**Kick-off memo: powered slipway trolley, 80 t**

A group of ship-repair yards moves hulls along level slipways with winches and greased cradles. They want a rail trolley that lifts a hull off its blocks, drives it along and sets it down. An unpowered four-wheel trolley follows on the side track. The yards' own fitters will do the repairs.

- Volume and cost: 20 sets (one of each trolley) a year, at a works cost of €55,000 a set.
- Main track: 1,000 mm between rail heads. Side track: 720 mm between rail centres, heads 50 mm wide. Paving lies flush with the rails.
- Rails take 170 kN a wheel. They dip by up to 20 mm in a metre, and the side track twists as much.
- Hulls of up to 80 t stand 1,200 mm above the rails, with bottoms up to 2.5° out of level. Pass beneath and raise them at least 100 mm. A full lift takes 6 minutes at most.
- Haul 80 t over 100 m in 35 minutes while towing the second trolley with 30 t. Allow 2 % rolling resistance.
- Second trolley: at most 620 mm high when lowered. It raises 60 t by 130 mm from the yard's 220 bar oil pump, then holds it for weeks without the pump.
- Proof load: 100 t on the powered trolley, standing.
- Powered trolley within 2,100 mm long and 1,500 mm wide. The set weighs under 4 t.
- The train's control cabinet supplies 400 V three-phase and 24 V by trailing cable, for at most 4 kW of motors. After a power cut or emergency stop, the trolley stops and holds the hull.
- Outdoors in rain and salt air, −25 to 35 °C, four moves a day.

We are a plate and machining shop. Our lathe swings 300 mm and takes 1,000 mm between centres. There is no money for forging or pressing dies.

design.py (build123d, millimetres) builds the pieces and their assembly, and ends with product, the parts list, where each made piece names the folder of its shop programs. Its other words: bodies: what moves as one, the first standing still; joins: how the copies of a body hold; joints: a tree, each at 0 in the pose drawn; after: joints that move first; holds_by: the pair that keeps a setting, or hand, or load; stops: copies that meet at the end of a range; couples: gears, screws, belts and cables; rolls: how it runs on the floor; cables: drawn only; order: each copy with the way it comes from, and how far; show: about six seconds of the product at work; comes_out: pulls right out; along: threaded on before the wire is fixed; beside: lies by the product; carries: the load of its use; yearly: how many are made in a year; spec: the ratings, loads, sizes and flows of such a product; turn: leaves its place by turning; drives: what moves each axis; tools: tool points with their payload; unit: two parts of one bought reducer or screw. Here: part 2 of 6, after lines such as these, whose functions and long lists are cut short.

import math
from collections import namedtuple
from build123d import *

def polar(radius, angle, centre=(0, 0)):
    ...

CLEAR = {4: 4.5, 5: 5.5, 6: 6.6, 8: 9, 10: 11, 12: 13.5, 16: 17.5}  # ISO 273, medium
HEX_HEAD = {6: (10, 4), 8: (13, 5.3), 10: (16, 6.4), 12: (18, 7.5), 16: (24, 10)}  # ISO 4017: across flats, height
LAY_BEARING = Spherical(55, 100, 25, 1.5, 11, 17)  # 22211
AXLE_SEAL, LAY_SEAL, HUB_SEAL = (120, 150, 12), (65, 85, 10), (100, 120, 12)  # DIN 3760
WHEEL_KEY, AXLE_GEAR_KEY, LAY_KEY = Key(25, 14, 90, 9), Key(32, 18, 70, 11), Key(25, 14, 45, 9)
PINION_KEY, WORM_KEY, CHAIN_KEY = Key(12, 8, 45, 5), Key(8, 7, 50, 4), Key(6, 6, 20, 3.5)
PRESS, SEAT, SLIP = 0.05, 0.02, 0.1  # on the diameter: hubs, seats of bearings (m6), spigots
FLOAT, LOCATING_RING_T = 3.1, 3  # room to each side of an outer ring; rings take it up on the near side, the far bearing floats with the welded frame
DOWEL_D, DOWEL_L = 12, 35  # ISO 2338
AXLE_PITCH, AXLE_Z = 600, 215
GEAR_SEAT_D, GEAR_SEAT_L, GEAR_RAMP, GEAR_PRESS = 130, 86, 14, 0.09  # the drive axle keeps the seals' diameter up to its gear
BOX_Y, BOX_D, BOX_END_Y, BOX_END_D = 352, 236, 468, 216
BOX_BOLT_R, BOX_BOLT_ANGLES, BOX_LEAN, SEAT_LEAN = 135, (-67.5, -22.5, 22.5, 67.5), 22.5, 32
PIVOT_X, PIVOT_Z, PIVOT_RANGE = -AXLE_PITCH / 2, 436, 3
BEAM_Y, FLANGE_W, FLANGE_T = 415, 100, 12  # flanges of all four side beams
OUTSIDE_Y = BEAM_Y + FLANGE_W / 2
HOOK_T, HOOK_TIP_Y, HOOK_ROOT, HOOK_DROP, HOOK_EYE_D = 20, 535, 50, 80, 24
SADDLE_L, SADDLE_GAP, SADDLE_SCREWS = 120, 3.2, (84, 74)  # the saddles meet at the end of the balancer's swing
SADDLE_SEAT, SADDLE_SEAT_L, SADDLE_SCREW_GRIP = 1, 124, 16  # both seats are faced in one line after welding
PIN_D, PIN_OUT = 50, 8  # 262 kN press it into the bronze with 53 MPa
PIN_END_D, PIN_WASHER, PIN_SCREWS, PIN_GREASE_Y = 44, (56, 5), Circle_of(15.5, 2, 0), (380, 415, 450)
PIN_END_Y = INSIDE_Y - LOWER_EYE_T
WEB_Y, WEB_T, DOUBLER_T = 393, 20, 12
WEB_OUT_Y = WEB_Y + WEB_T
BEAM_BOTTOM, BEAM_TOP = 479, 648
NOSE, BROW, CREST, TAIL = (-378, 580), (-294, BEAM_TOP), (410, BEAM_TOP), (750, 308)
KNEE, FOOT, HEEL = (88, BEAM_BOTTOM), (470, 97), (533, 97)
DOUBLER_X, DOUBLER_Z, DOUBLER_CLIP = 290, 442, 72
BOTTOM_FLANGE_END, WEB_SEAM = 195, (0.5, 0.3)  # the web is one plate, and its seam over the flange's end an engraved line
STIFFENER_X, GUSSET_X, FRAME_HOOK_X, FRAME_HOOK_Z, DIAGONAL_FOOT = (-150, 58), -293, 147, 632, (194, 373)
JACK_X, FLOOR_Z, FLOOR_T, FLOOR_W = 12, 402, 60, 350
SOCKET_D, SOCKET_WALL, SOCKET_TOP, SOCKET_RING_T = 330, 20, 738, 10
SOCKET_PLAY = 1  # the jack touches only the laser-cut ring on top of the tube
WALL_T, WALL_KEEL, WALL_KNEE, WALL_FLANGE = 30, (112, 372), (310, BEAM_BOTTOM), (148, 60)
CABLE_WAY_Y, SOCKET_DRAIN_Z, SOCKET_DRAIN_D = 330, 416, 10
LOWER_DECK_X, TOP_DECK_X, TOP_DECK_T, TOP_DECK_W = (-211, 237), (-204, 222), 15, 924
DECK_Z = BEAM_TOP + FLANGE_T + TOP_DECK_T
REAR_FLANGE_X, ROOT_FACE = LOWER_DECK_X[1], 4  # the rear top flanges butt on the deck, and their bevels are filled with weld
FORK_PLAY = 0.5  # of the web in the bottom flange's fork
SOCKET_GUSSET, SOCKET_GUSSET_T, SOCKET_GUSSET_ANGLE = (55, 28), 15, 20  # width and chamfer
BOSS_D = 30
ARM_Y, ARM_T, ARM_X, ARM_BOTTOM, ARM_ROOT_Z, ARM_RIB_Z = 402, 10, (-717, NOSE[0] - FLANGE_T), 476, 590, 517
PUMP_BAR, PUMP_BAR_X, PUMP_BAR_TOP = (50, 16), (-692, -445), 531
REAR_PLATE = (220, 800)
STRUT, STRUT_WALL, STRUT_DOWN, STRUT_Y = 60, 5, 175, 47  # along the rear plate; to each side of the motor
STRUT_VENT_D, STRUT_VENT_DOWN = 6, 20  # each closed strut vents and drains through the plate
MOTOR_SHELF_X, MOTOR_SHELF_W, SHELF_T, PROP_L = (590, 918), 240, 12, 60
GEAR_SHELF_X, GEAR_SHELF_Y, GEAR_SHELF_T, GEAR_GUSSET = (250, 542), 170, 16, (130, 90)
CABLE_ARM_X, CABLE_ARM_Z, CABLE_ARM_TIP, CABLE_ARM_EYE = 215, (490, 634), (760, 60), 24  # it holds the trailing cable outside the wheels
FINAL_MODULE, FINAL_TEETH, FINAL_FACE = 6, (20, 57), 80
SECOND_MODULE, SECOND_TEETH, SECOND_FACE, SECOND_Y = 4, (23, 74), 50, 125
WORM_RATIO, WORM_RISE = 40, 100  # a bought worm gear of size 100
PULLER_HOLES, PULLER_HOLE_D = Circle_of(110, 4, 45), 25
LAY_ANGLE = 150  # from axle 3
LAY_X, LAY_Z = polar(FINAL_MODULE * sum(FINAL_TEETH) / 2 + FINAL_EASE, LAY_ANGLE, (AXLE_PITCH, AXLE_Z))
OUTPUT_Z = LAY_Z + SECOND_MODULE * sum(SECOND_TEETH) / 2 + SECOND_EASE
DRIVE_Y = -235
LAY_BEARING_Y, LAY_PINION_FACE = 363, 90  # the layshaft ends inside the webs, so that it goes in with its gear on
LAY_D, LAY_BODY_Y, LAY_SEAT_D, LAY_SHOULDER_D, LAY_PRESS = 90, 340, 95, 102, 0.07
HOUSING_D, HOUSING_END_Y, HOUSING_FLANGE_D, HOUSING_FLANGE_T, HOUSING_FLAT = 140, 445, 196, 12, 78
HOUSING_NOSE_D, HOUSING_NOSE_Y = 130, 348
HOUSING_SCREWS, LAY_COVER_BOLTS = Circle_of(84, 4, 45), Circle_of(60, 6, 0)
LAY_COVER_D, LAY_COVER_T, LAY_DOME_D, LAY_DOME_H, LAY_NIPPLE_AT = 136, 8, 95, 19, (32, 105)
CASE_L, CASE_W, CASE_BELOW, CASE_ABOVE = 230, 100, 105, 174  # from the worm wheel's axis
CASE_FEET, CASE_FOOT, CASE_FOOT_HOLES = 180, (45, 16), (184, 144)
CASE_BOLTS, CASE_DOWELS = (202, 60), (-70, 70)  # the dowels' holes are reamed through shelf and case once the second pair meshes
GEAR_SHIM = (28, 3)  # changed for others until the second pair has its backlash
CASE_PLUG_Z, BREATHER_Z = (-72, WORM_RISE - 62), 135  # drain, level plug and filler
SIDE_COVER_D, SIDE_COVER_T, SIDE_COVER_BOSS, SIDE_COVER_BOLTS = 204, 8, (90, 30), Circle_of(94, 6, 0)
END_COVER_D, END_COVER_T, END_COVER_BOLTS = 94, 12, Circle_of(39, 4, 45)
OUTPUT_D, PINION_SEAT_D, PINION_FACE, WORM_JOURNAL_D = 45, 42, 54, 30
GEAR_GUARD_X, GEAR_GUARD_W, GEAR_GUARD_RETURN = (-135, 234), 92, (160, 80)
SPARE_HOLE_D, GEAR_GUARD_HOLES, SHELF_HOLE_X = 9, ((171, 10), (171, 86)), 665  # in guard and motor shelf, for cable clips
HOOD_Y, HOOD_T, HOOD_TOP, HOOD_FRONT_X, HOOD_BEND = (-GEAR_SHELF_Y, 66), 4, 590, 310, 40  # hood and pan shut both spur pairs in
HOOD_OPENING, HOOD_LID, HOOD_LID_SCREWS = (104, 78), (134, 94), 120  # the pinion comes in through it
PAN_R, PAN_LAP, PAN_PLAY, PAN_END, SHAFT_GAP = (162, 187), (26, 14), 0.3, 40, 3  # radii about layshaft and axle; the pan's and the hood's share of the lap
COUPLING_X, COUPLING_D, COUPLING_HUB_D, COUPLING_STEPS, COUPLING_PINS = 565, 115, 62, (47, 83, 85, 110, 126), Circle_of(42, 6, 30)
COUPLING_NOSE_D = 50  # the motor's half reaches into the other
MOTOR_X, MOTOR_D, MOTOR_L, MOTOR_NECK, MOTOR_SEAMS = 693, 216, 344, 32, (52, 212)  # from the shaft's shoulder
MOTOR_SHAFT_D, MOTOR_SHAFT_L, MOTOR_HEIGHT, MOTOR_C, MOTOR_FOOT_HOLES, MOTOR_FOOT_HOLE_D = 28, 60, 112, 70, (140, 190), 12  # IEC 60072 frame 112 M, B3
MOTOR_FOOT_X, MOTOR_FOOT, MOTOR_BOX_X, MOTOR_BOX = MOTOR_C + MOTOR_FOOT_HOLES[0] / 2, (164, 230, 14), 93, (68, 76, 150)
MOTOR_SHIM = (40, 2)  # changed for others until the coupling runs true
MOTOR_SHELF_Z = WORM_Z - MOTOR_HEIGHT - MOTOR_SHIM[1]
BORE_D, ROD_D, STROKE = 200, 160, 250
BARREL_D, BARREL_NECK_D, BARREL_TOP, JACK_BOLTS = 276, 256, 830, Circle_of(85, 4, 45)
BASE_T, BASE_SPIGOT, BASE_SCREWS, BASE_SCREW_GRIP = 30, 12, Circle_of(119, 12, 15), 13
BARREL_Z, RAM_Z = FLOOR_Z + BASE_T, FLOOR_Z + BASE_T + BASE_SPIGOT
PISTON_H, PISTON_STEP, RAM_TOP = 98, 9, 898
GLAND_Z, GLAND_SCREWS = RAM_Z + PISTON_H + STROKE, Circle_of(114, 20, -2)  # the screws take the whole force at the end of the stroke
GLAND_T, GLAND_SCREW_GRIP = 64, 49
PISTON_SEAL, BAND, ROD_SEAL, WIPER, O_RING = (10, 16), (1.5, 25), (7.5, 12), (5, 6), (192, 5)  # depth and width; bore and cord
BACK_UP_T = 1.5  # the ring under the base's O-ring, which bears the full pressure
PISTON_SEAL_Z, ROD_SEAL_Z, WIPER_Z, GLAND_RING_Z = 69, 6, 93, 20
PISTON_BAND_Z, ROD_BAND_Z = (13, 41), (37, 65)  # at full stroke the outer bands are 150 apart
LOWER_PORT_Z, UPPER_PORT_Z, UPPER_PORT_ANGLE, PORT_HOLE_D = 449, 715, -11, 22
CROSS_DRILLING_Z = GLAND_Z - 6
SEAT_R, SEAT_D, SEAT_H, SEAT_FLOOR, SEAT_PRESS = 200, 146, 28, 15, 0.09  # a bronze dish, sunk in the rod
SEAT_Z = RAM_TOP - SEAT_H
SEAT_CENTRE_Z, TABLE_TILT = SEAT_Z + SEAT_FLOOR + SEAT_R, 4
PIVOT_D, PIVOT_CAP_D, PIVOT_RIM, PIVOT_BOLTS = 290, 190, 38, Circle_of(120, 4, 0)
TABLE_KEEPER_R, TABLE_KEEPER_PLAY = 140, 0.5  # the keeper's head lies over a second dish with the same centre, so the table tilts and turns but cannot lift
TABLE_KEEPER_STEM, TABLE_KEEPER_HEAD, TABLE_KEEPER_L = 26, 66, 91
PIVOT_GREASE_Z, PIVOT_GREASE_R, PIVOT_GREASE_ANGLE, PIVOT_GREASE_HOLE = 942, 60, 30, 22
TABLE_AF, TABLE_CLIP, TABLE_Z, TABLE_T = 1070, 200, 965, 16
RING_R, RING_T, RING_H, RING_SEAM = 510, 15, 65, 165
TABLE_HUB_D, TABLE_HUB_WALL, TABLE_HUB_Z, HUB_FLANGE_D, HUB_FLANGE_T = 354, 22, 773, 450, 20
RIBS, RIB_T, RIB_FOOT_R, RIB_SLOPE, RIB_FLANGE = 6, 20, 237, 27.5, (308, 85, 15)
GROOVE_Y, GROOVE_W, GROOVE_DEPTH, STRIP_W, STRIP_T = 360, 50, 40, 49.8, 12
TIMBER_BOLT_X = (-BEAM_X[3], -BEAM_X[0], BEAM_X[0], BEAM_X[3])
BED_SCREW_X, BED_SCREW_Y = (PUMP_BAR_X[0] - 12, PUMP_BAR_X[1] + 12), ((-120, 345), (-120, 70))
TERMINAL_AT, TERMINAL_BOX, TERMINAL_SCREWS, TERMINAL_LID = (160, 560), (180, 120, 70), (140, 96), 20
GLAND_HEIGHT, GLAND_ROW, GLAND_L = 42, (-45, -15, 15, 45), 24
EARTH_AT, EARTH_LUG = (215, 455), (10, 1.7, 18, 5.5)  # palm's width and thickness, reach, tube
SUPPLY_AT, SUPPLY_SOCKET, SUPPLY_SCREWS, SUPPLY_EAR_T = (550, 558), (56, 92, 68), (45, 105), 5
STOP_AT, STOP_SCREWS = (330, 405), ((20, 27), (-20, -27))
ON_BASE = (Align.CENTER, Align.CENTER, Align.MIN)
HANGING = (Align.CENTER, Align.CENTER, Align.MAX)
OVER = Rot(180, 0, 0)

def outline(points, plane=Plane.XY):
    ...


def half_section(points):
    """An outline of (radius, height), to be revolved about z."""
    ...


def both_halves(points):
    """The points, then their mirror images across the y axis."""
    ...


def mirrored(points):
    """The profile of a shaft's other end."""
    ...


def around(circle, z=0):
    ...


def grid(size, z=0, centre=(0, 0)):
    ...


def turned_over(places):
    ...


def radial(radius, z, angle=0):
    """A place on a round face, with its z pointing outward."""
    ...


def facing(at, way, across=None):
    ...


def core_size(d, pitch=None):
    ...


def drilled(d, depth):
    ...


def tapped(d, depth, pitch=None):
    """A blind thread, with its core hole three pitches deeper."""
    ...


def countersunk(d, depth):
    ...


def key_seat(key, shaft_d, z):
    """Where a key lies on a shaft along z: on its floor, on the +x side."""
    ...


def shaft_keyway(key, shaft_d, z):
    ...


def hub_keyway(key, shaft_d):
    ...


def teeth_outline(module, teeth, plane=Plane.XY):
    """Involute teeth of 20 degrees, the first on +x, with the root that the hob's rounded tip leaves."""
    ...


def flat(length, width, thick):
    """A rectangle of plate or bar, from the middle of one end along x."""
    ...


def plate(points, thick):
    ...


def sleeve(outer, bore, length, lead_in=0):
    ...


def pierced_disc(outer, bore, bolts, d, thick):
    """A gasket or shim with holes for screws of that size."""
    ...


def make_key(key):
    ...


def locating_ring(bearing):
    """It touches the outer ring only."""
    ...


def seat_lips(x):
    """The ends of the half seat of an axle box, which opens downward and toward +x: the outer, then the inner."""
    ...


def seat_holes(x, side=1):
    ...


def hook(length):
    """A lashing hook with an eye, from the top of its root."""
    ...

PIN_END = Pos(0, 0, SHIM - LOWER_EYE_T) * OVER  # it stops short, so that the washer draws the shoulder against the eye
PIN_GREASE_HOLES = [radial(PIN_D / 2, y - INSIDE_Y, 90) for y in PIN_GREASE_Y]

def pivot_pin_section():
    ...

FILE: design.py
def make_pivot_pin():
    """From its shoulder, z outward; grease goes in at the inner end and comes out on top, under the bronze."""
    with BuildPart() as pin:
        revolve(pivot_pin_section(), Axis.Z)
        with Locations(PIN_END):
            drilled(10, 8)
            drilled(core_size(10, 1), PIN_GREASE_Y[-1] - PIN_END_Y + 2)
            with Locations(*around(PIN_SCREWS)):
                tapped(6, 13)
        with Locations(*PIN_GREASE_HOLES):
            drilled(4, PIN_D / 2)
    return pin.part


def make_pin_washer():
    d, thick = PIN_WASHER
    return pierced_disc(d, 16, PIN_SCREWS, 6, thick)


# ---------------------------------------------------------------- Main frame

HOUSING_HOLES = [polar(HOUSING_SCREWS.radius, LAY_ANGLE + HOUSING_SCREWS.start + 90 * k, (LAY_X, LAY_Z)) for k in range(HOUSING_SCREWS.count)]


def drive_end_plate(front, thick, screw_hole):
    """Web and doubler share the seat of axle 3 and the layshaft's bore; front is the rest of the outline."""
    with BuildPart() as piece:
        with BuildSketch():
            add(outline([FOOT, HEEL, *seat_lips(AXLE_PITCH)[::-1], TAIL, *front]))
            with Locations((AXLE_PITCH, AXLE_Z)):
                Circle(BOX_D / 2, mode=Mode.SUBTRACT)
            with Locations(*seat_holes(AXLE_PITCH)):
                Circle(CLEAR[16] / 2, mode=Mode.SUBTRACT)
            with Locations((LAY_X, LAY_Z)):
                Circle(HOUSING_D / 2, mode=Mode.SUBTRACT)
            with Locations(*HOUSING_HOLES):
                Circle(screw_hole / 2, mode=Mode.SUBTRACT)
        extrude(amount=thick)
    return piece.part


def make_main_web():
    with BuildPart() as web:
        add(drive_end_plate([CREST, BROW, NOSE, (NOSE[0], BEAM_BOTTOM), KNEE], WEB_T, CLEAR[10]))
        with Locations((BOTTOM_FLANGE_END, BEAM_BOTTOM, WEB_T)):
            Box(WEB_SEAM[0], BEAM_TOP - BEAM_BOTTOM, WEB_SEAM[1], align=(Align.CENTER, Align.MIN, Align.MAX), mode=Mode.SUBTRACT)
    return web.part


def make_doubler():
    return drive_end_plate([(sum(TAIL) - DOUBLER_Z, DOUBLER_Z), (DOUBLER_X, DOUBLER_Z, -DOUBLER_CLIP), (DOUBLER_X, sum(FOOT) - DOUBLER_X)], DOUBLER_T, 10)


def bottom_flange(hand):
    """From the pivot, underside up; hand * y is outward. It forks at the knee, and its inner leg runs on under the rear wall."""
    start, knee, end, half, web = ARM_X[1] - PIVOT_X, KNEE[0] - PIVOT_X, BOTTOM_FLANGE_END - PIVOT_X, FLANGE_W / 2, WEB_OUT_Y - BEAM_Y
    inner = web - WEB_T - FORK_PLAY
    with BuildPart() as flange:
        extrude(outline([(x, hand * y) for x, y in [(start, -half), (end, -half), (end, inner), (knee, inner), (knee, web), (end, web), (end, half), (start, half)][::hand]]), amount=FLANGE_T)
        with Locations((0, 0, FLANGE_T)):
            Box(SADDLE_SEAT_L, FLANGE_W, SADDLE_SEAT, align=HANGING, mode=Mode.SUBTRACT)
        with Locations(*grid(SADDLE_SCREWS, FLANGE_T)):
            drilled(12, FLANGE_T)
    return flange.part


def make_bottom_flange():
    return bottom_flange(1)


def make_far_bottom_flange():
    return bottom_flange(-1)


def make_nose_plate():
    return flat(NOSE[1] - BEAM_BOTTOM, FLANGE_W, FLANGE_T)


def make_shoulder_plate():
    return flat(math.dist(NOSE, BROW), FLANGE_W, FLANGE_T)


def make_front_top_flange():
    return flat(LOWER_DECK_X[0] - BROW[0], FLANGE_W, FLANGE_T)


def make_rear_top_flange():
    with BuildPart() as flange:
        add(flat(CREST[0] - REAR_FLANGE_X, FLANGE_W, FLANGE_T))
        chamfer(flange.edges().group_by(Axis.X)[0].sort_by(Axis.Z)[-1], FLANGE_T - ROOT_FACE)
    return flange.part


def make_stop_flange():
    """The far rear top flange, which carries the emergency stop."""
    with BuildPart() as flange:
        add(make_rear_top_flange())
        with Locations(*[(STOP_AT[0] - REAR_FLANGE_X + x, STOP_AT[1] - BEAM_Y + y, FLANGE_T) for x, y in STOP_SCREWS]):
            drilled(4, FLANGE_T)
    return flange.part


def make_upper_slope_flange():
    return flat(math.dist(CREST, TAIL), FLANGE_W, FLANGE_T)


SLOPE_START = (KNEE[0] + FLANGE_T, KNEE[1] - FLANGE_T)
DIAGONAL_RISE = (sum(TAIL) - sum(FOOT)) / 2
DIAGONAL_HEAD = (DIAGONAL_FOOT[0] + DIAGONAL_RISE, DIAGONAL_FOOT[1] + DIAGONAL_RISE)


def make_lower_slope_flange():
    return flat(math.dist(FOOT, SLOPE_START), FLANGE_W, FLANGE_T)


def make_diagonal_rib():
    return flat(math.dist(DIAGONAL_FOOT, DIAGONAL_HEAD), OUTSIDE_Y - WEB_OUT_Y, FLANGE_T)


def make_beam_rib():
    return flat(BEAM_TOP - BEAM_BOTTOM, OUTSIDE_Y - WEB_OUT_Y, FLANGE_T)


def make_pivot_gusset():
    w, h = OUTSIDE_Y - WEB_OUT_Y, BEAM_TOP - BEAM_BOTTOM - 11
    return plate([(0, 0), (w, 0), (w, 15), (20, h), (0, h)], FLANGE_T)


def make_frame_hook():
    return hook(HOOK_TIP_Y - WEB_OUT_Y)


CABLE_WAYS = [(CABLE_WAY_Y, TERMINAL_AT[1] + y) for y in GLAND_ROW]


def cross_wall():
    """In (y, z), with threads for four cable glands."""
    with BuildPart() as wall:
        extrude(outline(both_halves([WALL_KEEL, WALL_KNEE, (WEB_Y, BEAM_BOTTOM), (WEB_Y, BEAM_TOP)])), amount=WALL_T)
        with Locations(*[(*at, WALL_T) for at in CABLE_WAYS]):
            drilled(16, WALL_T)
    return wall.part


def make_front_wall():
    with BuildPart() as wall:
        add(cross_wall())
        with Locations((0, LOWER_PORT_Z, WALL_T)):
            drilled(PORT_HOLE_D, WALL_T)
    return wall.part


def make_rear_wall():
    with BuildPart() as wall:
        add(cross_wall())
        with Locations(*grid(TERMINAL_SCREWS, WALL_T, TERMINAL_AT), (*EARTH_AT, WALL_T)):
            drilled(6, WALL_T)
    return wall.part


def make_wall_flange():
    return flat(*WALL_FLANGE, FLANGE_T)


def make_jack_floor():
    with BuildPart() as floor:
        Box(SOCKET_D, FLOOR_W, FLOOR_T, align=ON_BASE)
        with Locations(*around(JACK_BOLTS, FLOOR_T)):
            drilled(CLEAR[16], FLOOR_T)
    return floor.part


def make_socket():
    """Its +x side faces the pump."""
    with BuildPart() as socket:
        add(sleeve(SOCKET_D, SOCKET_D - 2 * SOCKET_WALL, SOCKET_TOP - SOCKET_RING_T - FLOOR_Z))
        with Locations(radial(SOCKET_D / 2, LOWER_PORT_Z - FLOOR_Z), radial(SOCKET_D / 2, UPPER_PORT_Z - FLOOR_Z, UPPER_PORT_ANGLE)):
            drilled(PORT_HOLE_D, SOCKET_WALL + 3)
        with Locations(radial(SOCKET_D / 2, SOCKET_DRAIN_Z - FLOOR_Z, 90)):
            drilled(SOCKET_DRAIN_D, SOCKET_WALL + 3)
    return socket.part


def make_socket_ring():
    return sleeve(SOCKET_D, BARREL_D + SOCKET_PLAY, SOCKET_RING_T)


def deck(span, width, thick):
    """From the jack's axis."""
    with BuildPart() as piece:
        with BuildSketch():
            with Locations((sum(span) / 2 - JACK_X, 0)):
                Rectangle(span[1] - span[0], width)
            Circle(SOCKET_D / 2 + 0.1, mode=Mode.SUBTRACT)
        extrude(amount=thick)
    return piece.part


def make_lower_deck():
    return deck(LOWER_DECK_X, 2 * OUTSIDE_Y, FLANGE_T)


def make_top_deck():
    return deck(TOP_DECK_X, TOP_DECK_W, TOP_DECK_T)


def make_socket_gusset():
    (w, clip), h = SOCKET_GUSSET, SOCKET_TOP - DECK_Z
    return plate([(0, 0), (w, 0), (w, h, -clip), (0, h)], SOCKET_GUSSET_T)


def make_socket_boss():
    with BuildPart() as boss:
        Cylinder(BOSS_D / 2, SOCKET_TOP - DECK_Z, align=HANGING)
    return boss.part


def make_pump_arm():
    length = ARM_X[1] - ARM_X[0]
    return plate([(0, 0), (length, 0), (length, ARM_ROOT_Z - ARM_BOTTOM), (0, PUMP_BAR_TOP - ARM_BOTTOM)], ARM_T)


def make_arm_rib():
    length = ARM_X[1] - ARM_X[0] - 10
    return plate([(0, 0), (0, 45), (-length, 10), (-length, 0)], ARM_T)


def pump_bar(k):
    with BuildPart() as bar:
        Box(PUMP_BAR[0], 2 * ARM_Y, PUMP_BAR[1], align=HANGING)
        with Locations(*[(BED_SCREW_X[k] - PUMP_BAR_X[k], y) for y in BED_SCREW_Y[k]]):
            drilled(8, PUMP_BAR[1])
    return bar.part


def make_front_pump_bar():
    return pump_bar(0)


def make_rear_pump_bar():
    return pump_bar(1)


def make_rear_plate():
    with BuildPart() as piece:
        add(flat(*REAR_PLATE, FLANGE_T))
        with Locations(*[(STRUT_DOWN + STRUT_VENT_DOWN, DRIVE_Y + side * STRUT_Y, FLANGE_T) for side in (-1, 1)]):
            drilled(STRUT_VENT_D, FLANGE_T)
    return piece.part


REAR_PLATE_EDGE = (sum(TAIL) + 2 * FLANGE_T * math.sqrt(2) - MOTOR_SHELF_Z + SHELF_T, MOTOR_SHELF_Z - SHELF_T)  # it lies on the sloping flanges and ends under the shelf
REAR_PLATE_START = polar(FLANGE_T, 225, REAR_PLATE_EDGE)
STRUT_FOOT = polar(STRUT_DOWN, -45, REAR_PLATE_EDGE)
STRUT_L = (MOTOR_SHELF_Z - SHELF_T - STRUT_FOOT[1]) * math.sqrt(2)


def make_strut():
    """Box section along z, mitred under the shelf."""
    with BuildPart() as strut:
        with BuildSketch():
            RectangleRounded(STRUT, STRUT, 1.5 * STRUT_WALL)
            RectangleRounded(STRUT - 2 * STRUT_WALL, STRUT - 2 * STRUT_WALL, STRUT_WALL / 2, mode=Mode.SUBTRACT)
        extrude(amount=STRUT_L + STRUT)
        split(bisect_by=Plane(origin=(0, 0, STRUT_L), z_dir=(1, 0, -1)))
    return strut.part


def make_shelf_prop():
    return plate([(4, 0), (4, -4), (PROP_L, -PROP_L), (PROP_L, 0)], FLANGE_T)


MOTOR_BOLTS = grid(MOTOR_FOOT_HOLES, 0, (MOTOR_X + MOTOR_FOOT_X, 0))


def make_motor_shelf():
    with BuildPart() as shelf:
        add(flat(MOTOR_SHELF_X[1] - MOTOR_SHELF_X[0], MOTOR_SHELF_W, SHELF_T))
        with Locations(*[Pos(-MOTOR_SHELF_X[0], 0, SHELF_T) * place for place in MOTOR_BOLTS]):
            drilled(12, SHELF_T)  # with room to line the motor up
        with Locations(*[(SHELF_HOLE_X - MOTOR_SHELF_X[0], side * MOTOR_FOOT_HOLES[1] / 2, SHELF_T) for side in (-1, 1)]):
            drilled(SPARE_HOLE_D, SHELF_T)
    return shelf.part


def shim(length, width, thick, pitch, hole):
    with BuildPart() as piece:
        Box(length, width, thick, align=ON_BASE)
        with GridLocations(pitch, 0, 2, 1):
            Cylinder(hole / 2, thick, align=ON_BASE, mode=Mode.SUBTRACT)
    return piece.part


def make_motor_shim():
    return shim(MOTOR_FOOT[0], *MOTOR_SHIM, MOTOR_FOOT_HOLES[0], MOTOR_FOOT_HOLE_D)


def make_gear_shim():
    return shim(CASE_W, *GEAR_SHIM, CASE_BOLTS[1], CLEAR[12])


def make_gear_shelf():
    """From the middle of the gear case."""
    (x0, x1), y0, y1 = (x - LAY_X for x in GEAR_SHELF_X), -WEB_Y - DRIVE_Y, -GEAR_SHELF_Y - DRIVE_Y
    with BuildPart() as shelf:
        extrude(outline([(x0, y0), (x1, y0), (x1, y1), (x0, y1)]), amount=GEAR_SHELF_T)
        with Locations(*grid(CASE_BOLTS, GEAR_SHELF_T)):
            drilled(CLEAR[12], GEAR_SHELF_T)
        with Locations(*[(x, 0, GEAR_SHELF_T) for x in CASE_DOWELS]):
            drilled(DOWEL_D, GEAR_SHELF_T)
    return shelf.part


def make_shelf_gusset():
    w, h = GEAR_GUSSET
    return plate([(0, 0), (w, 0), (w, 12), (12, h), (0, h)], FLANGE_T)


def make_cable_arm():
    """In (y, z); it carries the supply socket, and the trailing cable's grip hooks into its eye."""
    (bottom, top), (tip, height) = CABLE_ARM_Z, CABLE_ARM_TIP
    with BuildPart() as arm:
        extrude(outline([(WEB_OUT_Y, bottom), (SUPPLY_AT[0] + SUPPLY_SOCKET[0], bottom), (tip, top - height, 20), (tip, top, 20), (WEB_OUT_Y, top)]), amount=FLANGE_T)
        with Locations((tip - height / 2, top - height / 2, FLANGE_T)):
            drilled(CABLE_ARM_EYE, FLANGE_T)
        with Locations(*grid(SUPPLY_SCREWS, FLANGE_T, SUPPLY_AT)):
            drilled(5, FLANGE_T)
    return arm.part


# ---------------------------------------------------------------- Travel drive

def spur_gear(module, teeth, face, shaft_d, press, key, holes=()):
    """From the middle of its face; it is pressed on and keyed."""
    bore = (shaft_d - press) / 2
    with BuildPart() as gear:
        extrude(teeth_outline(module, teeth), amount=face / 2, both=True)
        revolve(half_section([(0, -face / 2), (bore + 1, -face / 2), (bore, 1 - face / 2), (bore, face / 2 - 1), (bore + 1, face / 2), (0, face / 2)]), Axis.Z, mode=Mode.SUBTRACT)
        hub_keyway(key, shaft_d)
        if holes:
            with Locations(*holes):
                drilled(PULLER_HOLE_D, face)
    return gear.part


def make_axle_gear():
    return spur_gear(FINAL_MODULE, FINAL_TEETH[1], FINAL_FACE, GEAR_SEAT_D, GEAR_PRESS, AXLE_GEAR_KEY, around(PULLER_HOLES, FINAL_FACE / 2))


def make_lay_gear():
    return spur_gear(SECOND_MODULE, SECOND_TEETH[1], SECOND_FACE, LAY_SEAT_D, LAY_PRESS, LAY_KEY, around(PULLER_HOLES, SECOND_FACE / 2))


def make_pinion():
    return spur_gear(SECOND_MODULE, SECOND_TEETH[0], PINION_FACE, PINION_SEAT_D, PRESS, PINION_KEY)


def layshaft_section(pinion_d):
    """+z is the near side."""
    tip, journal, seal, body = LAY_BEARING_Y + LAY_BEARING.width, (LAY_BEARING.bore + SEAT) / 2, LAY_SEAL[0] / 2, LAY_D / 2
    shoulder, pinion, seat_end = SECOND_Y - SECOND_FACE / 2, LAY_PINION_FACE / 2, SECOND_Y + SECOND_FACE / 2 + 3
    end = [(body, LAY_BODY_Y, -3), (seal, LAY_BODY_Y, 3), (seal, LAY_BEARING_Y, -1), (journal, LAY_BEARING_Y, 1.2), (journal, tip, -1.5), (0, tip)]
    return [*mirrored(end), (body, -pinion, 3), (pinion_d / 2, -pinion), (pinion_d / 2, pinion), (LAY_SHOULDER_D / 2, pinion), (LAY_SHOULDER_D / 2, shoulder), (LAY_SEAT_D / 2, shoulder),
            (LAY_SEAT_D / 2, seat_end, -1), (body, seat_end, 1.2), *end]


def make_layshaft():
    with BuildPart() as shaft:
        revolve(half_section(layshaft_section(LAY_SHOULDER_D + 2)), Axis.Z)
        extrude(teeth_outline(FINAL_MODULE, FINAL_TEETH[0]), amount=LAY_PINION_FACE / 2, both=True)
        shaft_keyway(LAY_KEY, LAY_SEAT_D, SECOND_Y)
    return shaft.part


LAY_BORE = LAY_BEARING.outer + 0.03  # G7
LAY_NIPPLE = Pos(*polar(*LAY_NIPPLE_AT), LAY_DOME_H)


def make_lay_locating_ring():
    return locating_ring(LAY_BEARING)


def make_lay_housing():
    """From the web's inner face; its flat, toward +x, clears the axle box."""
    body, flange, end, shoulder, nose = HOUSING_D / 2 - SLIP / 2, WEB_T + DOUBLER_T, HOUSING_END_Y - WEB_Y, LAY_BEARING_Y - FLOAT - WEB_Y, HOUSING_NOSE_Y - WEB_Y
    with BuildPart() as housing:
        revolve(half_section([(LAY_SEAL[1] / 2, nose, -1), (HOUSING_NOSE_D / 2, nose, -2), (HOUSING_NOSE_D / 2, 0), (body, 0, -1), (body, flange), (HOUSING_FLANGE_D / 2, flange), (HOUSING_FLANGE_D / 2, flange + HOUSING_FLANGE_T, -1),
                              (HOUSING_D / 2, flange + HOUSING_FLANGE_T), (HOUSING_D / 2, end), (LAY_BORE / 2, end, -1), (LAY_BORE / 2, shoulder), (LAY_SEAL[1] / 2, shoulder)]), Axis.Z)
        split(bisect_by=Plane.YZ.offset(HOUSING_FLAT), keep=Keep.BOTTOM)
        with Locations(*around(HOUSING_SCREWS, flange + HOUSING_FLANGE_T)):
            countersunk(10, HOUSING_FLANGE_T)
        with Locations(*around(LAY_COVER_BOLTS, end)):
            tapped(8, 15)
    return housing.part


def make_lay_cover():
    spigot, reach = (LAY_BEARING.outer - SLIP) / 2, HOUSING_END_Y - LAY_BEARING_Y - LAY_BEARING.width - FLOAT
    with BuildPart() as cover:
        revolve(half_section([(0, LAY_COVER_T), (spigot - 7, LAY_COVER_T), (spigot - 7, -reach), (spigot, -reach, -1), (spigot, 0), (LAY_COVER_D / 2, 0), (LAY_COVER_D / 2, LAY_COVER_T, -1),
                              (LAY_DOME_D / 2, LAY_COVER_T), (LAY_DOME_D / 2, LAY_DOME_H, 6), (0, LAY_DOME_H)]), Axis.Z)
        with Locations(*around(LAY_COVER_BOLTS, LAY_COVER_T)):
            drilled(CLEAR[8], LAY_COVER_T)
        with Locations(LAY_NIPPLE):
            drilled(10, LAY_DOME_H - LAY_COVER_T)
    return cover.part


# The worm gear is drawn about the worm wheel's axis, z, with y upward; +z is the near side. Its teeth and bearings are not drawn
CASE_SIDES = [facing((0, 0, side * CASE_W / 2), (0, 0, side), (1, 0, 0)) for side in (1, -1)]
CASE_ENDS = [facing((end * CASE_L / 2, WORM_RISE, 0), (end, 0, 0), (0, 1, 0)) for end in (-1, 1)]
CASE_SOLE = facing((0, -CASE_BELOW, 0), (0, -1, 0), (1, 0, 0))
CASE_TOP = facing((0, CASE_ABOVE, 0), (0, 1, 0), (1, 0, 0))
CASE_PLUGS = [facing((CASE_L / 2, y, 0), (1, 0, 0)) for y in CASE_PLUG_Z]
CASE_VENT = facing((0, BREATHER_Z, -CASE_W / 2), (0, 0, -1))
CASE_FOOT_THREADS = [CASE_TOP * place for place in grid(CASE_FOOT_HOLES, CASE_FOOT[1])]
CASE_SOLE_THREADS = [CASE_SOLE * place for place in grid(CASE_BOLTS)]
PINION_Z = DRIVE_Y + SECOND_Y  # from the worm wheel
WORM_END, WORM_KEY_Z = MOTOR_X - MOTOR_SHAFT_L - 4 - round(LAY_X), COUPLING_X + 32 - round(LAY_X)
WORM_PITCH_D, WORM_L, WORM_WHEEL_FACE = 40, 64, 36


def shaft_with_blank(journal, reach, blank, length, end, play=0):
    """A shaft inside the worm gear, with its teeth as a plain blank; end runs on toward +z. With play it is the room for it."""
    r, half = (journal + play) / 2, length / 2 + 3 * play
    return half_section([(0, -reach - 3 * play), (r, -reach - 3 * play), (r, -half), (blank / 2 + 3 * play, -half), (blank / 2 + 3 * play, half), (r, half), *[(p[0] + play / 2, *p[1:]) for p in end], (0, end[-1][1])])


def worm_section(play=0):
    step = CASE_L / 2 + END_COVER_T + 8
    return shaft_with_blank(WORM_JOURNAL_D, CASE_L / 2 - 5, WORM_PITCH_D, WORM_L, [(WORM_JOURNAL_D / 2, step), (MOTOR_SHAFT_D / 2, step), (MOTOR_SHAFT_D / 2, WORM_END, -1)], play)


def output_section(play=0):
    step, blank = -PINION_Z - PINION_FACE / 2, 2 * WORM_RISE - WORM_PITCH_D - 2
    return shaft_with_blank(OUTPUT_D, CASE_W / 2 + 10, blank, WORM_WHEEL_FACE, [(OUTPUT_D / 2, step), (PINION_SEAT_D / 2, step), (PINION_SEAT_D / 2, step + PINION_FACE, -1)], play)


def make_gear_case():
    """With its covers, their bolts, the oil plugs, the breather and the spare feet, which are turned upward and carry the guard."""
    with BuildPart(mode=Mode.PRIVATE) as bolt_head:
        hexagon(HEX_HEAD[8][0], 0, HEX_HEAD[8][1])
    with BuildPart() as case:
        with Locations((0, (CASE_ABOVE - CASE_BELOW) / 2, 0)):
            Box(CASE_L, CASE_ABOVE + CASE_BELOW, CASE_W)
        with Locations(CASE_TOP):
            Box(CASE_L, CASE_W, CASE_FOOT[1], align=ON_BASE)
            with GridLocations(CASE_L - CASE_FOOT[0], 0, 2, 1):
                Box(CASE_FOOT[0], CASE_FEET, CASE_FOOT[1], align=ON_BASE)
        with Locations(*CASE_SIDES):
            Cylinder(SIDE_COVER_D / 2, SIDE_COVER_T, align=ON_BASE)
            Cylinder(SIDE_COVER_BOSS[0] / 2, SIDE_COVER_BOSS[1], align=ON_BASE)
            with Locations(*around(SIDE_COVER_BOLTS, SIDE_COVER_T)):
                add(bolt_head.part)
        with Locations(*CASE_ENDS):
            Cylinder(END_COVER_D / 2, END_COVER_T, align=ON_BASE)
            with Locations(*around(END_COVER_BOLTS, END_COVER_T)):
                add(bolt_head.part)
        with Locations(*CASE_PLUGS):
            add(bolt_head.part)
        with Locations(CASE_VENT):
            Cylinder(10, 14, align=ON_BASE)
        revolve(OVER * output_section(SLIP), Axis.Z, mode=Mode.SUBTRACT)
        revolve(Pos(0, WORM_RISE, 0) * Rot(0, 90, 0) * worm_section(SLIP), Axis((0, WORM_RISE, 0), (1, 0, 0)), mode=Mode.SUBTRACT)
        with Locations(*CASE_SOLE_THREADS):
            tapped(12, 25)
        with Locations(*CASE_FOOT_THREADS):
            drilled(10, CASE_FOOT[1])
        with Locations(*[CASE_SOLE * Pos(x, 0) for x in CASE_DOWELS]):
            drilled(DOWEL_D, DOWEL_L - GEAR_SHELF_T)
    return case.part


def make_output_shaft():
    """+z is the far side."""
    with BuildPart() as shaft:
        revolve(output_section(), Axis.Z)
        with Locations(key_seat(PINION_KEY, PINION_SEAT_D, -PINION_Z)):
            add(make_key(PINION_KEY))
    return shaft.part


def make_worm():
    with BuildPart() as worm:
        revolve(worm_section(), Axis.Z)
        with Locations(key_seat(WORM_KEY, MOTOR_SHAFT_D, WORM_KEY_Z)):
            add(make_key(WORM_KEY))
    return worm.part


# Hood and pan are drawn in (x, z). Shafts and pan come up into the hood the way that the axle's seat opens.
LAY_AT, AXLE_3_AT, SEAT_WAY = (LAY_X, LAY_Z), (AXLE_PITCH, AXLE_Z), 270 + SEAT_LEAN
HOOD_R, HOOD_W = PAN_R[0] + PAN_PLAY + HOOD_T, HOOD_Y[1] - HOOD_Y[0] - 2 * HOOD_T
PAN_W = HOOD_W - 2 * (PAN_PLAY + HOOD_T)
SHAFT_OFFSET = math.dist(LAY_AT, AXLE_3_AT) * math.sin(math.radians(SEAT_WAY - LAY_ANGLE))  # across that way
REAR_PLATE_LINE = sum(REAR_PLATE_START)  # x + z along the rear plate's underside


def from_shaft(centre, back, down):
    return polar(down, SEAT_WAY, polar(back, SEAT_WAY + 90, centre))


def crossing(p, p_angle, q, q_angle):
    (a, b), (c, d) = polar(1, p_angle), polar(1, q_angle)
    return polar(((q[0] - p[0]) * d - (q[1] - p[1]) * c) / (a * d - b * c), p_angle, p)


PAN_SCREWS = [from_shaft(centre, back, (PAN_LAP[1] - PAN_LAP[0]) / 2) for centre, back in ((LAY_AT, -120), (AXLE_3_AT, 140))]

def hood_path(rear_end):
    """Its outside, from the front lip round the lay gear and over the pinion to a point under the rear plate."""
    lip, brow = from_shaft(LAY_AT, -HOOD_R, PAN_LAP[1]), (HOOD_FRONT_X, HOOD_TOP)
    to_shaft = math.degrees(math.atan2(LAY_Z - HOOD_TOP, LAY_X - HOOD_FRONT_X))
    knee = crossing(lip, SEAT_WAY, brow, to_shaft - math.degrees(math.asin(HOOD_R / math.dist(brow, LAY_AT))))
    return [lip, (*knee, HOOD_R - PAN_LAP[0] - HOOD_BEND), (*brow, HOOD_BEND), (REAR_PLATE_LINE - HOOD_TOP, HOOD_TOP, HOOD_BEND), rear_end]


def shaft_slots(way):
    with BuildSketch() as sketch:
        for centre, d in ((LAY_AT, LAY_D), (AXLE_3_AT, AXLE_SEAL[0])):
            with Locations(polar(d, way, centre)):
                SlotCenterToCenter(2 * d, d + 2 * SHAFT_GAP, rotation=way)
    return sketch.sketch


def hood_side(boss_slot):
    tail = polar(REAR_PLATE[0], -45, REAR_PLATE_START)
    path = [*hood_path(tail), crossing(tail, SEAT_WAY, from_shaft(AXLE_3_AT, 0, PAN_LAP[1]), SEAT_WAY + 90),
            *[from_shaft(AXLE_3_AT, back, down) for back, down in ((0, PAN_LAP[1]), (0, -PAN_LAP[0]), (-SHAFT_OFFSET, -PAN_LAP[0]))], from_shaft(LAY_AT, 0, PAN_LAP[1])]
    with BuildPart() as side:
        with BuildSketch():
            add(outline(path[::-1]))
            add(shaft_slots(SEAT_WAY), mode=Mode.SUBTRACT)
            with Locations(*PAN_SCREWS):
                Circle(CLEAR[6] / 2, mode=Mode.SUBTRACT)
            if boss_slot:
                with Locations((LAY_X, HOOD_TOP)):
                    SlotCenterToCenter(2 * (HOOD_TOP - OUTPUT_Z), HOOD_OPENING[0], rotation=90, mode=Mode.SUBTRACT)
        extrude(amount=HOOD_T)
    return side.part


def make_near_hood_side():
    return hood_side(True)


def make_far_hood_side():
    return hood_side(False)


def band_section(path, thick):
    """Sheet that lies to the left of an open row of lines and arcs."""
    with BuildSketch() as sketch:
        with BuildLine():
            add(path)
            offset(amount=thick, side=Side.LEFT)
        make_face()
    return sketch.sketch


def hood_band_path():
    path = hood_path(polar(20, -45, REAR_PLATE_START))[::-1]
    with BuildLine() as line:
        FilletPolyline(*[p[:2] for p in path], radius=[p[2] for p in path[1:-1]])
    return line.line


HOOD_LID_AT = facing((LAY_X, HOOD_TOP, HOOD_W - HOOD_OPENING[1] / 2), (0, 1, 0), (1, 0, 0))
HOOD_LID_HOLES = [Pos(end * HOOD_LID_SCREWS / 2, 0) for end in (-1, 1)]
HOOD_NIPPLE = facing((LAY_X, HOOD_TOP, HOOD_Y[1] - HOOD_T), (0, 1, 0))  # over the layshaft's teeth


def make_hood_band():
    """From the far side; +z is the near side."""
    with BuildPart() as band:
        extrude(band_section(hood_band_path(), HOOD_T), amount=HOOD_W, dir=(0, 0, 1))
        with Locations(HOOD_LID_AT):
            Box(*HOOD_OPENING, HOOD_T, align=HANGING, mode=Mode.SUBTRACT)
            with Locations(*HOOD_LID_HOLES):
                drilled(6, HOOD_T)
        with Locations(HOOD_NIPPLE):
            drilled(10, HOOD_T)
    return band.part


def make_hood_lid():
    """From the middle of the opening; its nipple stands over the pinion."""
    with BuildPart() as lid:
        with Locations((0, (HOOD_LID[1] - HOOD_OPENING[1]) / 2 - HOOD_T)):
            Box(*HOOD_LID, HOOD_T, align=ON_BASE)
        with Locations((0, 0, HOOD_T)):
            drilled(10, HOOD_T)
            with Locations(*HOOD_LID_HOLES):
                drilled(CLEAR[6], HOOD_T)
    return lid.part


def pan_band_path():
    """Its outside, from the front lip under both gears to the rear plate's edge."""
    (lay, wheel), front = PAN_R, SEAT_WAY - 90
    floor = LAY_ANGLE + 180 - math.degrees(math.acos((lay - wheel) / math.dist(LAY_AT, AXLE_3_AT)))
    with BuildLine() as line:
        Line(from_shaft(LAY_AT, -lay, -PAN_LAP[0]), polar(lay, front, LAY_AT))
        CenterArc(LAY_AT, lay, front, floor - front)
        Line(polar(lay, floor, LAY_AT), polar(wheel, floor, AXLE_3_AT))
        CenterArc(AXLE_3_AT, wheel, floor, 360 + PAN_END - floor)
    return line.line


def make_pan_band():
    with BuildPart() as band:
        extrude(band_section(pan_band_path(), HOOD_T), amount=PAN_W, dir=(0, 0, 1))
    return band.part


def make_pan_side():
    with BuildPart() as side:
        with BuildSketch():
            with BuildLine():
                add(pan_band_path())
                Polyline(polar(PAN_R[1], PAN_END, AXLE_3_AT), from_shaft(AXLE_3_AT, 0, -PAN_LAP[0]),
                         *[from_shaft(LAY_AT, back, side * PAN_LAP[0]) for back, side in ((SHAFT_OFFSET, 1), (0, 1), (0, -1), (-PAN_R[0], -1))])
            make_face()
            add(shaft_slots(SEAT_WAY - 180), mode=Mode.SUBTRACT)
            with Locations(*PAN_SCREWS):
                Circle(3, mode=Mode.SUBTRACT)
        extrude(amount=HOOD_T)
    return side.part


GUARD_BOLTS = [(end * CASE_FOOT_HOLES[0] / 2, CASE_FOOT_HOLES[1] / 2) for end in (-1, 1)]


def make_gear_guard():
    """From the middle of the gear case; it roofs the second gear pair and the coupling's hub."""
    (x0, x1), y, (step, back) = GEAR_GUARD_X, CASE_W / 2 + 1, GEAR_GUARD_RETURN
    with BuildPart() as guard:
        extrude(outline([(x0, y), (step, y), (step, y - back), (x1, y - back), (x1, y + GEAR_GUARD_W), (x0, y + GEAR_GUARD_W)]), amount=FLANGE_T)
        with Locations(*[(*at, FLANGE_T) for at in GUARD_BOLTS]):
            drilled(CLEAR[10], FLANGE_T)
        with Locations(*[(*at, FLANGE_T) for at in GEAR_GUARD_HOLES]):
            drilled(SPARE_HOLE_D, FLANGE_T)
    return guard.part


COUPLING_NOSE = MOTOR_X - MOTOR_SHAFT_L - COUPLING_X


def make_coupling_hub():
    hub, flange = COUPLING_STEPS[:2]
    with BuildPart() as half:
        revolve(half_section([(MOTOR_SHAFT_D / 2, 0, -1), (COUPLING_HUB_D / 2, 0, -1), (COUPLING_HUB_D / 2, hub), (COUPLING_D / 2, hub, -1), (COUPLING_D / 2, flange, -1),
                              (COUPLING_NOSE_D / 2 + 1, flange), (COUPLING_NOSE_D / 2 + 1, COUPLING_NOSE - 2), (MOTOR_SHAFT_D / 2, COUPLING_NOSE - 2)]), Axis.Z)
        with Locations(*turned_over(around(COUPLING_PINS, hub))):
            drilled(21, 10)
            drilled(16, flange - hub)
        hub_keyway(WORM_KEY, MOTOR_SHAFT_D)
    return half.part


def make_coupling_flange():
    """With its six rubber-bushed pins and their nuts."""
    hub, _, start, flange, end = COUPLING_STEPS
    with BuildPart() as half:
        revolve(half_section([(MOTOR_SHAFT_D / 2, COUPLING_NOSE), (COUPLING_NOSE_D / 2, COUPLING_NOSE, -1), (COUPLING_NOSE_D / 2, start), (COUPLING_D / 2, start, -1), (COUPLING_D / 2, flange, -1),
                              (COUPLING_HUB_D / 2 - 3, flange), (COUPLING_HUB_D / 2 - 3, end, -1), (MOTOR_SHAFT_D / 2, end, -1)]), Axis.Z)
        with Locations(*around(COUPLING_PINS, start)):
            Cylinder(8, start - hub - 10, align=HANGING)
            Cylinder(4, start - hub, align=HANGING)
        with BuildSketch(Plane.XY.offset(hub + 10)):
            with Locations(*around(COUPLING_PINS)):
                RegularPolygon(8, 6, major_radius=False)
        extrude(amount=-7)
        hub_keyway(WORM_KEY, MOTOR_SHAFT_D)
    return half.part


# The travel motor is drawn along z from the shaft's shoulder, with y upward.
ROTOR_D, ROTOR_SPAN, ROTOR_END = 122, (73, 198), 278


def make_travel_motor():
    r, (front, back) = MOTOR_D / 2, MOTOR_SEAMS
    with BuildPart() as motor:
        revolve(half_section([(17.55, 0), (32, 0, -2), (32, MOTOR_NECK), (r, front - 6, 5), (r, front), (r - 1, front + 0.5), (r, front + 1), (r, back - 1), (r - 1.5, back), (r, back + 1),
                              (r, MOTOR_L - 34, 10), (r - 30, MOTOR_L, 6), (0, MOTOR_L), (0, ROTOR_END + 0.3), (17.55, ROTOR_END + 0.3), (17.55, ROTOR_SPAN[1] + 0.3),
                              (ROTOR_D / 2 + 0.4, ROTOR_SPAN[1] + 0.3), (ROTOR_D / 2 + 0.4, ROTOR_SPAN[0] - 0.3), (17.55, ROTOR_SPAN[0] - 0.3)]), Axis.Z)
    return motor.part


def make_travel_motor_rotor():
    with BuildPart() as rotor:
        revolve(half_section([(0, -MOTOR_SHAFT_L), (MOTOR_SHAFT_D / 2, -MOTOR_SHAFT_L, -1), (MOTOR_SHAFT_D / 2, 0), (17.5, 0), (17.5, ROTOR_SPAN[0]), (ROTOR_D / 2, ROTOR_SPAN[0]),
                              (ROTOR_D / 2, ROTOR_SPAN[1]), (17.5, ROTOR_SPAN[1]), (17.5, ROTOR_END), (0, ROTOR_END)]), Axis.Z)
        with Locations(key_seat(WORM_KEY, MOTOR_SHAFT_D, -MOTOR_SHAFT_L / 2)):
            add(make_key(WORM_KEY))
    return rotor.part


def make_travel_motor_foot():
    length, width, thick = MOTOR_FOOT
    with BuildPart() as foot:
        extrude(outline(both_halves([(width / 2, -MOTOR_HEIGHT), (width / 2, thick - MOTOR_HEIGHT), (78, thick - MOTOR_HEIGHT), (78, -60)]), Plane.XY.offset(MOTOR_FOOT_X)), amount=length / 2, both=True)
        Cylinder(MOTOR_D / 2, MOTOR_L, align=ON_BASE, mode=Mode.SUBTRACT)
        with Locations(*[facing((0, -MOTOR_HEIGHT, MOTOR_FOOT_X), (0, -1, 0), (0, 0, 1)) * place for place in grid(MOTOR_FOOT_HOLES)]):
            drilled(MOTOR_FOOT_HOLE_D, thick)
    return foot.part


def make_travel_motor_box():
    length, width, top = MOTOR_BOX
    with BuildPart() as box:
        with Locations((0, top, MOTOR_BOX_X)):
            Box(width, 60, length, align=(Align.CENTER, Align.MAX, Align.CENTER))
        Cylinder(MOTOR_D / 2, MOTOR_L, align=ON_BASE, mode=Mode.SUBTRACT)
    return box.part


# ---------------------------------------------------------------- Jack

def groove(radius, start, size, inward=-1):
    """Four corners of a seal's groove in a face of that radius, in rising order."""
    depth, width = size
    return [(radius, start), (radius + inward * depth, start), (radius + inward * depth, start + width), (radius, start + width)]


SPIGOT_R = (BORE_D - SLIP) / 2
O_RING_GROOVE = (SPIGOT_R - O_RING[0] / 2, 6.5)
BASE_RING_Z = BASE_T + 2.5


def make_jack_base():
    top, (depth, width) = BASE_T + BASE_SPIGOT, O_RING_GROOVE
    with BuildPart() as base:
        revolve(half_section([(0, 0), (BARREL_D / 2, 0, -2), (BARREL_D / 2, BASE_T), (SPIGOT_R, BASE_T), *groove(SPIGOT_R, BASE_RING_Z, (depth, BACK_UP_T + width)), (SPIGOT_R, top, -0.5), (0, top)]), Axis.Z)
        with Locations(*turned_over(around(BASE_SCREWS))):
            drilled(CLEAR[16], BASE_T)
            drilled(25, BASE_T - BASE_SCREW_GRIP)
        with Locations(*turned_over(around(JACK_BOLTS))):
            tapped(16, 24)
    return base.part


def make_back_up_ring():
    return sleeve(BORE_D, O_RING[0], BACK_UP_T)


LOWER_PORT = radial(BARREL_D / 2, LOWER_PORT_Z - BARREL_Z)
UPPER_PORT = radial(BARREL_D / 2, UPPER_PORT_Z - BARREL_Z, UPPER_PORT_ANGLE)
BARREL_PLUGS = [Pos(*polar(GLAND_SCREWS.radius, UPPER_PORT_ANGLE), BARREL_TOP - BARREL_Z), radial(BARREL_NECK_D / 2, CROSS_DRILLING_Z - BARREL_Z, UPPER_PORT_ANGLE)]


def make_jack_barrel():
    """Its +x side faces the pump. The upper port reaches the top of the bore by two plugged drillings."""
    step, top = SOCKET_TOP - BARREL_Z, BARREL_TOP - BARREL_Z
    with BuildPart() as barrel:
        revolve(half_section([(BORE_D / 2, 0, -1.5), (BARREL_D / 2, 0, -1), (BARREL_D / 2, step), (BARREL_NECK_D / 2, step), (BARREL_NECK_D / 2, top, -1), (BORE_D / 2, top, -2)]), Axis.Z)
        with Locations(*turned_over(around(BASE_SCREWS))):
            tapped(16, 26)
        with Locations(*around(GLAND_SCREWS, top)):
            tapped(12, 25)
        with Locations(LOWER_PORT, UPPER_PORT):
            tapped(14, 14.5, 1.5)
        with Locations(LOWER_PORT):
            drilled(6, (BARREL_D - BORE_D) / 2 + 1)
        with Locations(UPPER_PORT):
            drilled(6, BARREL_D / 2 - GLAND_SCREWS.radius)
        with Locations(*BARREL_PLUGS):
            tapped(10, 9.5, 1)
        with Locations(BARREL_PLUGS[0]):
            drilled(core_size(10, 1), BARREL_TOP - UPPER_PORT_Z + 3)
        with Locations(BARREL_PLUGS[1]):
            drilled(6, (BARREL_NECK_D - BORE_D) / 2 + 1)
    return barrel.part


def make_jack_gland():
    flange, bore = BARREL_TOP - GLAND_Z, ROD_D / 2 + 0.2
    top = flange + GLAND_T
    inside = [p for z, (depth, width) in ((ROD_SEAL_Z, ROD_SEAL), *[(z, BAND) for z in ROD_BAND_Z], (WIPER_Z, WIPER)) for p in groove(bore, z, (depth - 0.2, width), 1)]
    with BuildPart() as gland:
        revolve(half_section([(bore, 0, -1), (SPIGOT_R, 0, -1), *groove(SPIGOT_R, GLAND_RING_Z, O_RING_GROOVE), (SPIGOT_R, flange), (BARREL_NECK_D / 2, flange), (BARREL_NECK_D / 2, top, -1.5),
                              (bore, top, -0.5), *reversed(inside)]), Axis.Z)
        with Locations(*around(GLAND_SCREWS, top)):
            drilled(CLEAR[12], GLAND_T)
            drilled(20, GLAND_T - GLAND_SCREW_GRIP)
    return gland.part


PISTON_R = BORE_D / 2 - 0.2


def piston_grooves(seal_z, bands_z, *more):
    return [p for z, (depth, width) in sorted([(seal_z, PISTON_SEAL), *[(z, BAND) for z in bands_z], *more]) for p in groove(PISTON_R, z, (depth - 0.2, width))]


def make_ram():
    """Piston and rod in one; the steps at both faces of the piston let the oil in at the ends of the stroke."""
    top, floor = RAM_TOP - RAM_Z, SEAT_Z - RAM_Z
    with BuildPart() as ram:
        revolve(half_section([(0, 0), (ROD_D / 2, 0, -1), (ROD_D / 2, PISTON_STEP), (PISTON_R, PISTON_STEP, -1), *piston_grooves(PISTON_SEAL_Z, PISTON_BAND_Z), (PISTON_R, PISTON_H - PISTON_STEP, -1),
                              (PISTON_R - 6, PISTON_H - PISTON_STEP), (PISTON_R - 6, PISTON_H), (ROD_D / 2, PISTON_H), (ROD_D / 2, top, -1), (SEAT_D / 2, top, -0.5), (SEAT_D / 2, floor), (0, floor)]), Axis.Z)
        with Locations((0, 0, floor)):
            tapped(16, 34)
    return ram.part


def make_piston_band():
    return sleeve(BORE_D - SLIP, BORE_D - 2 * BAND[0], BAND[1])


def make_rod_band():
    return sleeve(ROD_D + 2 * BAND[0], ROD_D + SLIP, BAND[1])


def make_ram_seat():
    with BuildPart() as seat:
        revolve(half_section([(TABLE_KEEPER_STEM / 2 + 1, 0), ((SEAT_D + SEAT_PRESS) / 2, 0, -1.5), ((SEAT_D + SEAT_PRESS) / 2, SEAT_H), (TABLE_KEEPER_STEM / 2 + 1, SEAT_H)]), Axis.Z)
        with Locations((0, 0, SEAT_FLOOR + SEAT_R)):
            Sphere(SEAT_R, mode=Mode.SUBTRACT)
    return seat.part


def on_sphere(radius, sphere_r, centre):
    """The point of a dish, in (radius, height), that lies so far from the axis."""
    return radius, centre - math.sqrt(sphere_r ** 2 - radius ** 2)


def dish(inner, outer, sphere_r, centre):
    ThreePointArc(*[on_sphere(r, sphere_r, centre) for r in (inner, (inner + outer) / 2, outer)])


def tilting_room(radius, sphere_r):
    """How wide a hole must be, at that depth under the centre, round something that does not tilt."""
    return math.ceil(2 * (radius + sphere_r * math.sin(math.radians(TABLE_TILT)))) / 2 + 0.5


PIVOT_NIPPLE = radial(PIVOT_D / 2, PIVOT_GREASE_Z - TABLE_Z, PIVOT_GREASE_ANGLE)
PIVOT_GREASE_LEAN = math.degrees(math.asin(PIVOT_GREASE_R / SEAT_R))
PIVOT_GREASE_OUTLET = Pos(0, 0, SEAT_CENTRE_Z - TABLE_Z) * Rot(0, 0, PIVOT_GREASE_ANGLE) * Rot(0, 180 - PIVOT_GREASE_LEAN, 0) * Pos(0, 0, SEAT_R)
PIVOT_GREASE_DEPTHS = (round(PIVOT_D / 2 - (SEAT_CENTRE_Z - PIVOT_GREASE_Z) * math.tan(math.radians(PIVOT_GREASE_LEAN))), round(SEAT_R - (SEAT_CENTRE_Z - PIVOT_GREASE_Z) / math.cos(math.radians(PIVOT_GREASE_LEAN))))


def make_table_pivot():
    """From the table plate; its cap turns about a point above the empty table's centre of mass, and its shoulder meets the rod's rim at the end of the tilt."""
    centre, r, tilt = SEAT_CENTRE_Z - TABLE_Z, SEAT_R - 0.03, math.radians(TABLE_TILT)
    shoulder = (SEAT_CENTRE_Z - RAM_TOP) * math.cos(tilt) - (ROD_D / 2 - 1) * math.sin(tilt) - 0.03
    edge, recess = math.sqrt(r ** 2 - shoulder ** 2), tilting_room(TABLE_KEEPER_HEAD / 2 + 2, TABLE_KEEPER_R)
    bore = tilting_room(TABLE_KEEPER_STEM / 2, SEAT_R)
    with BuildPart() as pivot:
        with BuildSketch(Plane.XZ):
            with BuildLine():
                dish(bore, edge, r, centre)
                Polyline((edge, centre - shoulder), (PIVOT_CAP_D / 2, centre - shoulder), (PIVOT_D / 2, -PIVOT_RIM), (PIVOT_D / 2, -2), (PIVOT_D / 2 - 2, 0), (recess, 0), on_sphere(recess, TABLE_KEEPER_R, centre))
                dish(bore, recess, TABLE_KEEPER_R, centre)
                Line(on_sphere(bore, TABLE_KEEPER_R, centre), on_sphere(bore, r, centre))
            make_face()
        revolve(axis=Axis.Z)
        with Locations(*around(PIVOT_BOLTS)):
            tapped(12, 22)
        with Locations(PIVOT_NIPPLE):
            drilled(10, 8)
            drilled(core_size(10, 1), PIVOT_GREASE_DEPTHS[0] + 4)
        with Locations(PIVOT_GREASE_OUTLET):
            drilled(5, PIVOT_GREASE_DEPTHS[1])
    return pivot.part


def make_table_keeper():
    """From its foot, which the screw clamps to the ram."""
    stem, head, bore, centre, r = TABLE_KEEPER_STEM / 2, TABLE_KEEPER_HEAD / 2, CLEAR[16] / 2, SEAT_CENTRE_Z - SEAT_Z, TABLE_KEEPER_R - TABLE_KEEPER_PLAY
    with BuildPart() as keeper:
        with BuildSketch(Plane.XZ):
            with BuildLine():
                dish(stem, head, r, centre)
                Polyline(on_sphere(head, r, centre), (head, TABLE_KEEPER_L - 1), (head - 1, TABLE_KEEPER_L), (bore, TABLE_KEEPER_L), (bore, 0), (stem - 0.5, 0), (stem, 0.5), on_sphere(stem, r, centre))
            make_face()
            fillet(vertices().sort_by_distance((*on_sphere(stem, r, centre), 0))[0], 1.5)
        revolve(axis=Axis.Z)
    return keeper.part


# ---------------------------------------------------------------- Table

OCTAGON = both_halves([(TABLE_AF / 2, -TABLE_AF / 2, -TABLE_CLIP), (TABLE_AF / 2, TABLE_AF / 2, -TABLE_CLIP)])
TIMBER_BOLTS = [(x, side * GROOVE_Y) for side in (-1, 1) for x in TIMBER_BOLT_X]


def make_table_plate():
    with BuildPart() as top:
        extrude(outline(OCTAGON), amount=TABLE_T)
        with Locations(*[(*at, TABLE_T) for at in TIMBER_BOLTS], *around(PIVOT_BOLTS, TABLE_T)):
            drilled(CLEAR[12], TABLE_T)
        with Locations((0, 0, TABLE_T)):
            drilled(TABLE_KEEPER_HEAD + 4, TABLE_T)
    return top.part


def make_ring_half():
    with BuildPart() as half:
        revolve(half_section([(RING_R, 0), (RING_R + RING_T, 0), (RING_R + RING_T, RING_H), (RING_R, RING_H)]), Axis.Z, 180)
    return half.part


def make_table_hub():
    """The grease gun reaches the pivot through its wall."""
    with BuildPart() as hub:
        add(sleeve(TABLE_HUB_D, TABLE_HUB_D - 2 * TABLE_HUB_WALL, TABLE_Z - TABLE_HUB_Z))
        with Locations(radial(TABLE_HUB_D / 2, PIVOT_GREASE_Z - TABLE_HUB_Z, PIVOT_GREASE_ANGLE)):
            drilled(PIVOT_GREASE_HOLE, TABLE_HUB_WALL + 3)
    return hub.part


def make_hub_flange():
    return sleeve(HUB_FLANGE_D, TABLE_HUB_D - 2 * TABLE_HUB_WALL, HUB_FLANGE_T)


def make_table_rib():
    """In (radius, height above the hub flange)."""
    end, top = RING_R - 0.2, TABLE_Z - TABLE_HUB_Z
    return plate([(TABLE_HUB_D / 2, 0), (RIB_FOOT_R, 0), (end, (end - RIB_FOOT_R) * math.tan(math.radians(RIB_SLOPE))), (end, top), (TABLE_HUB_D / 2, top)], RIB_T)


def make_rib_flange():
    return flat(*RIB_FLANGE)
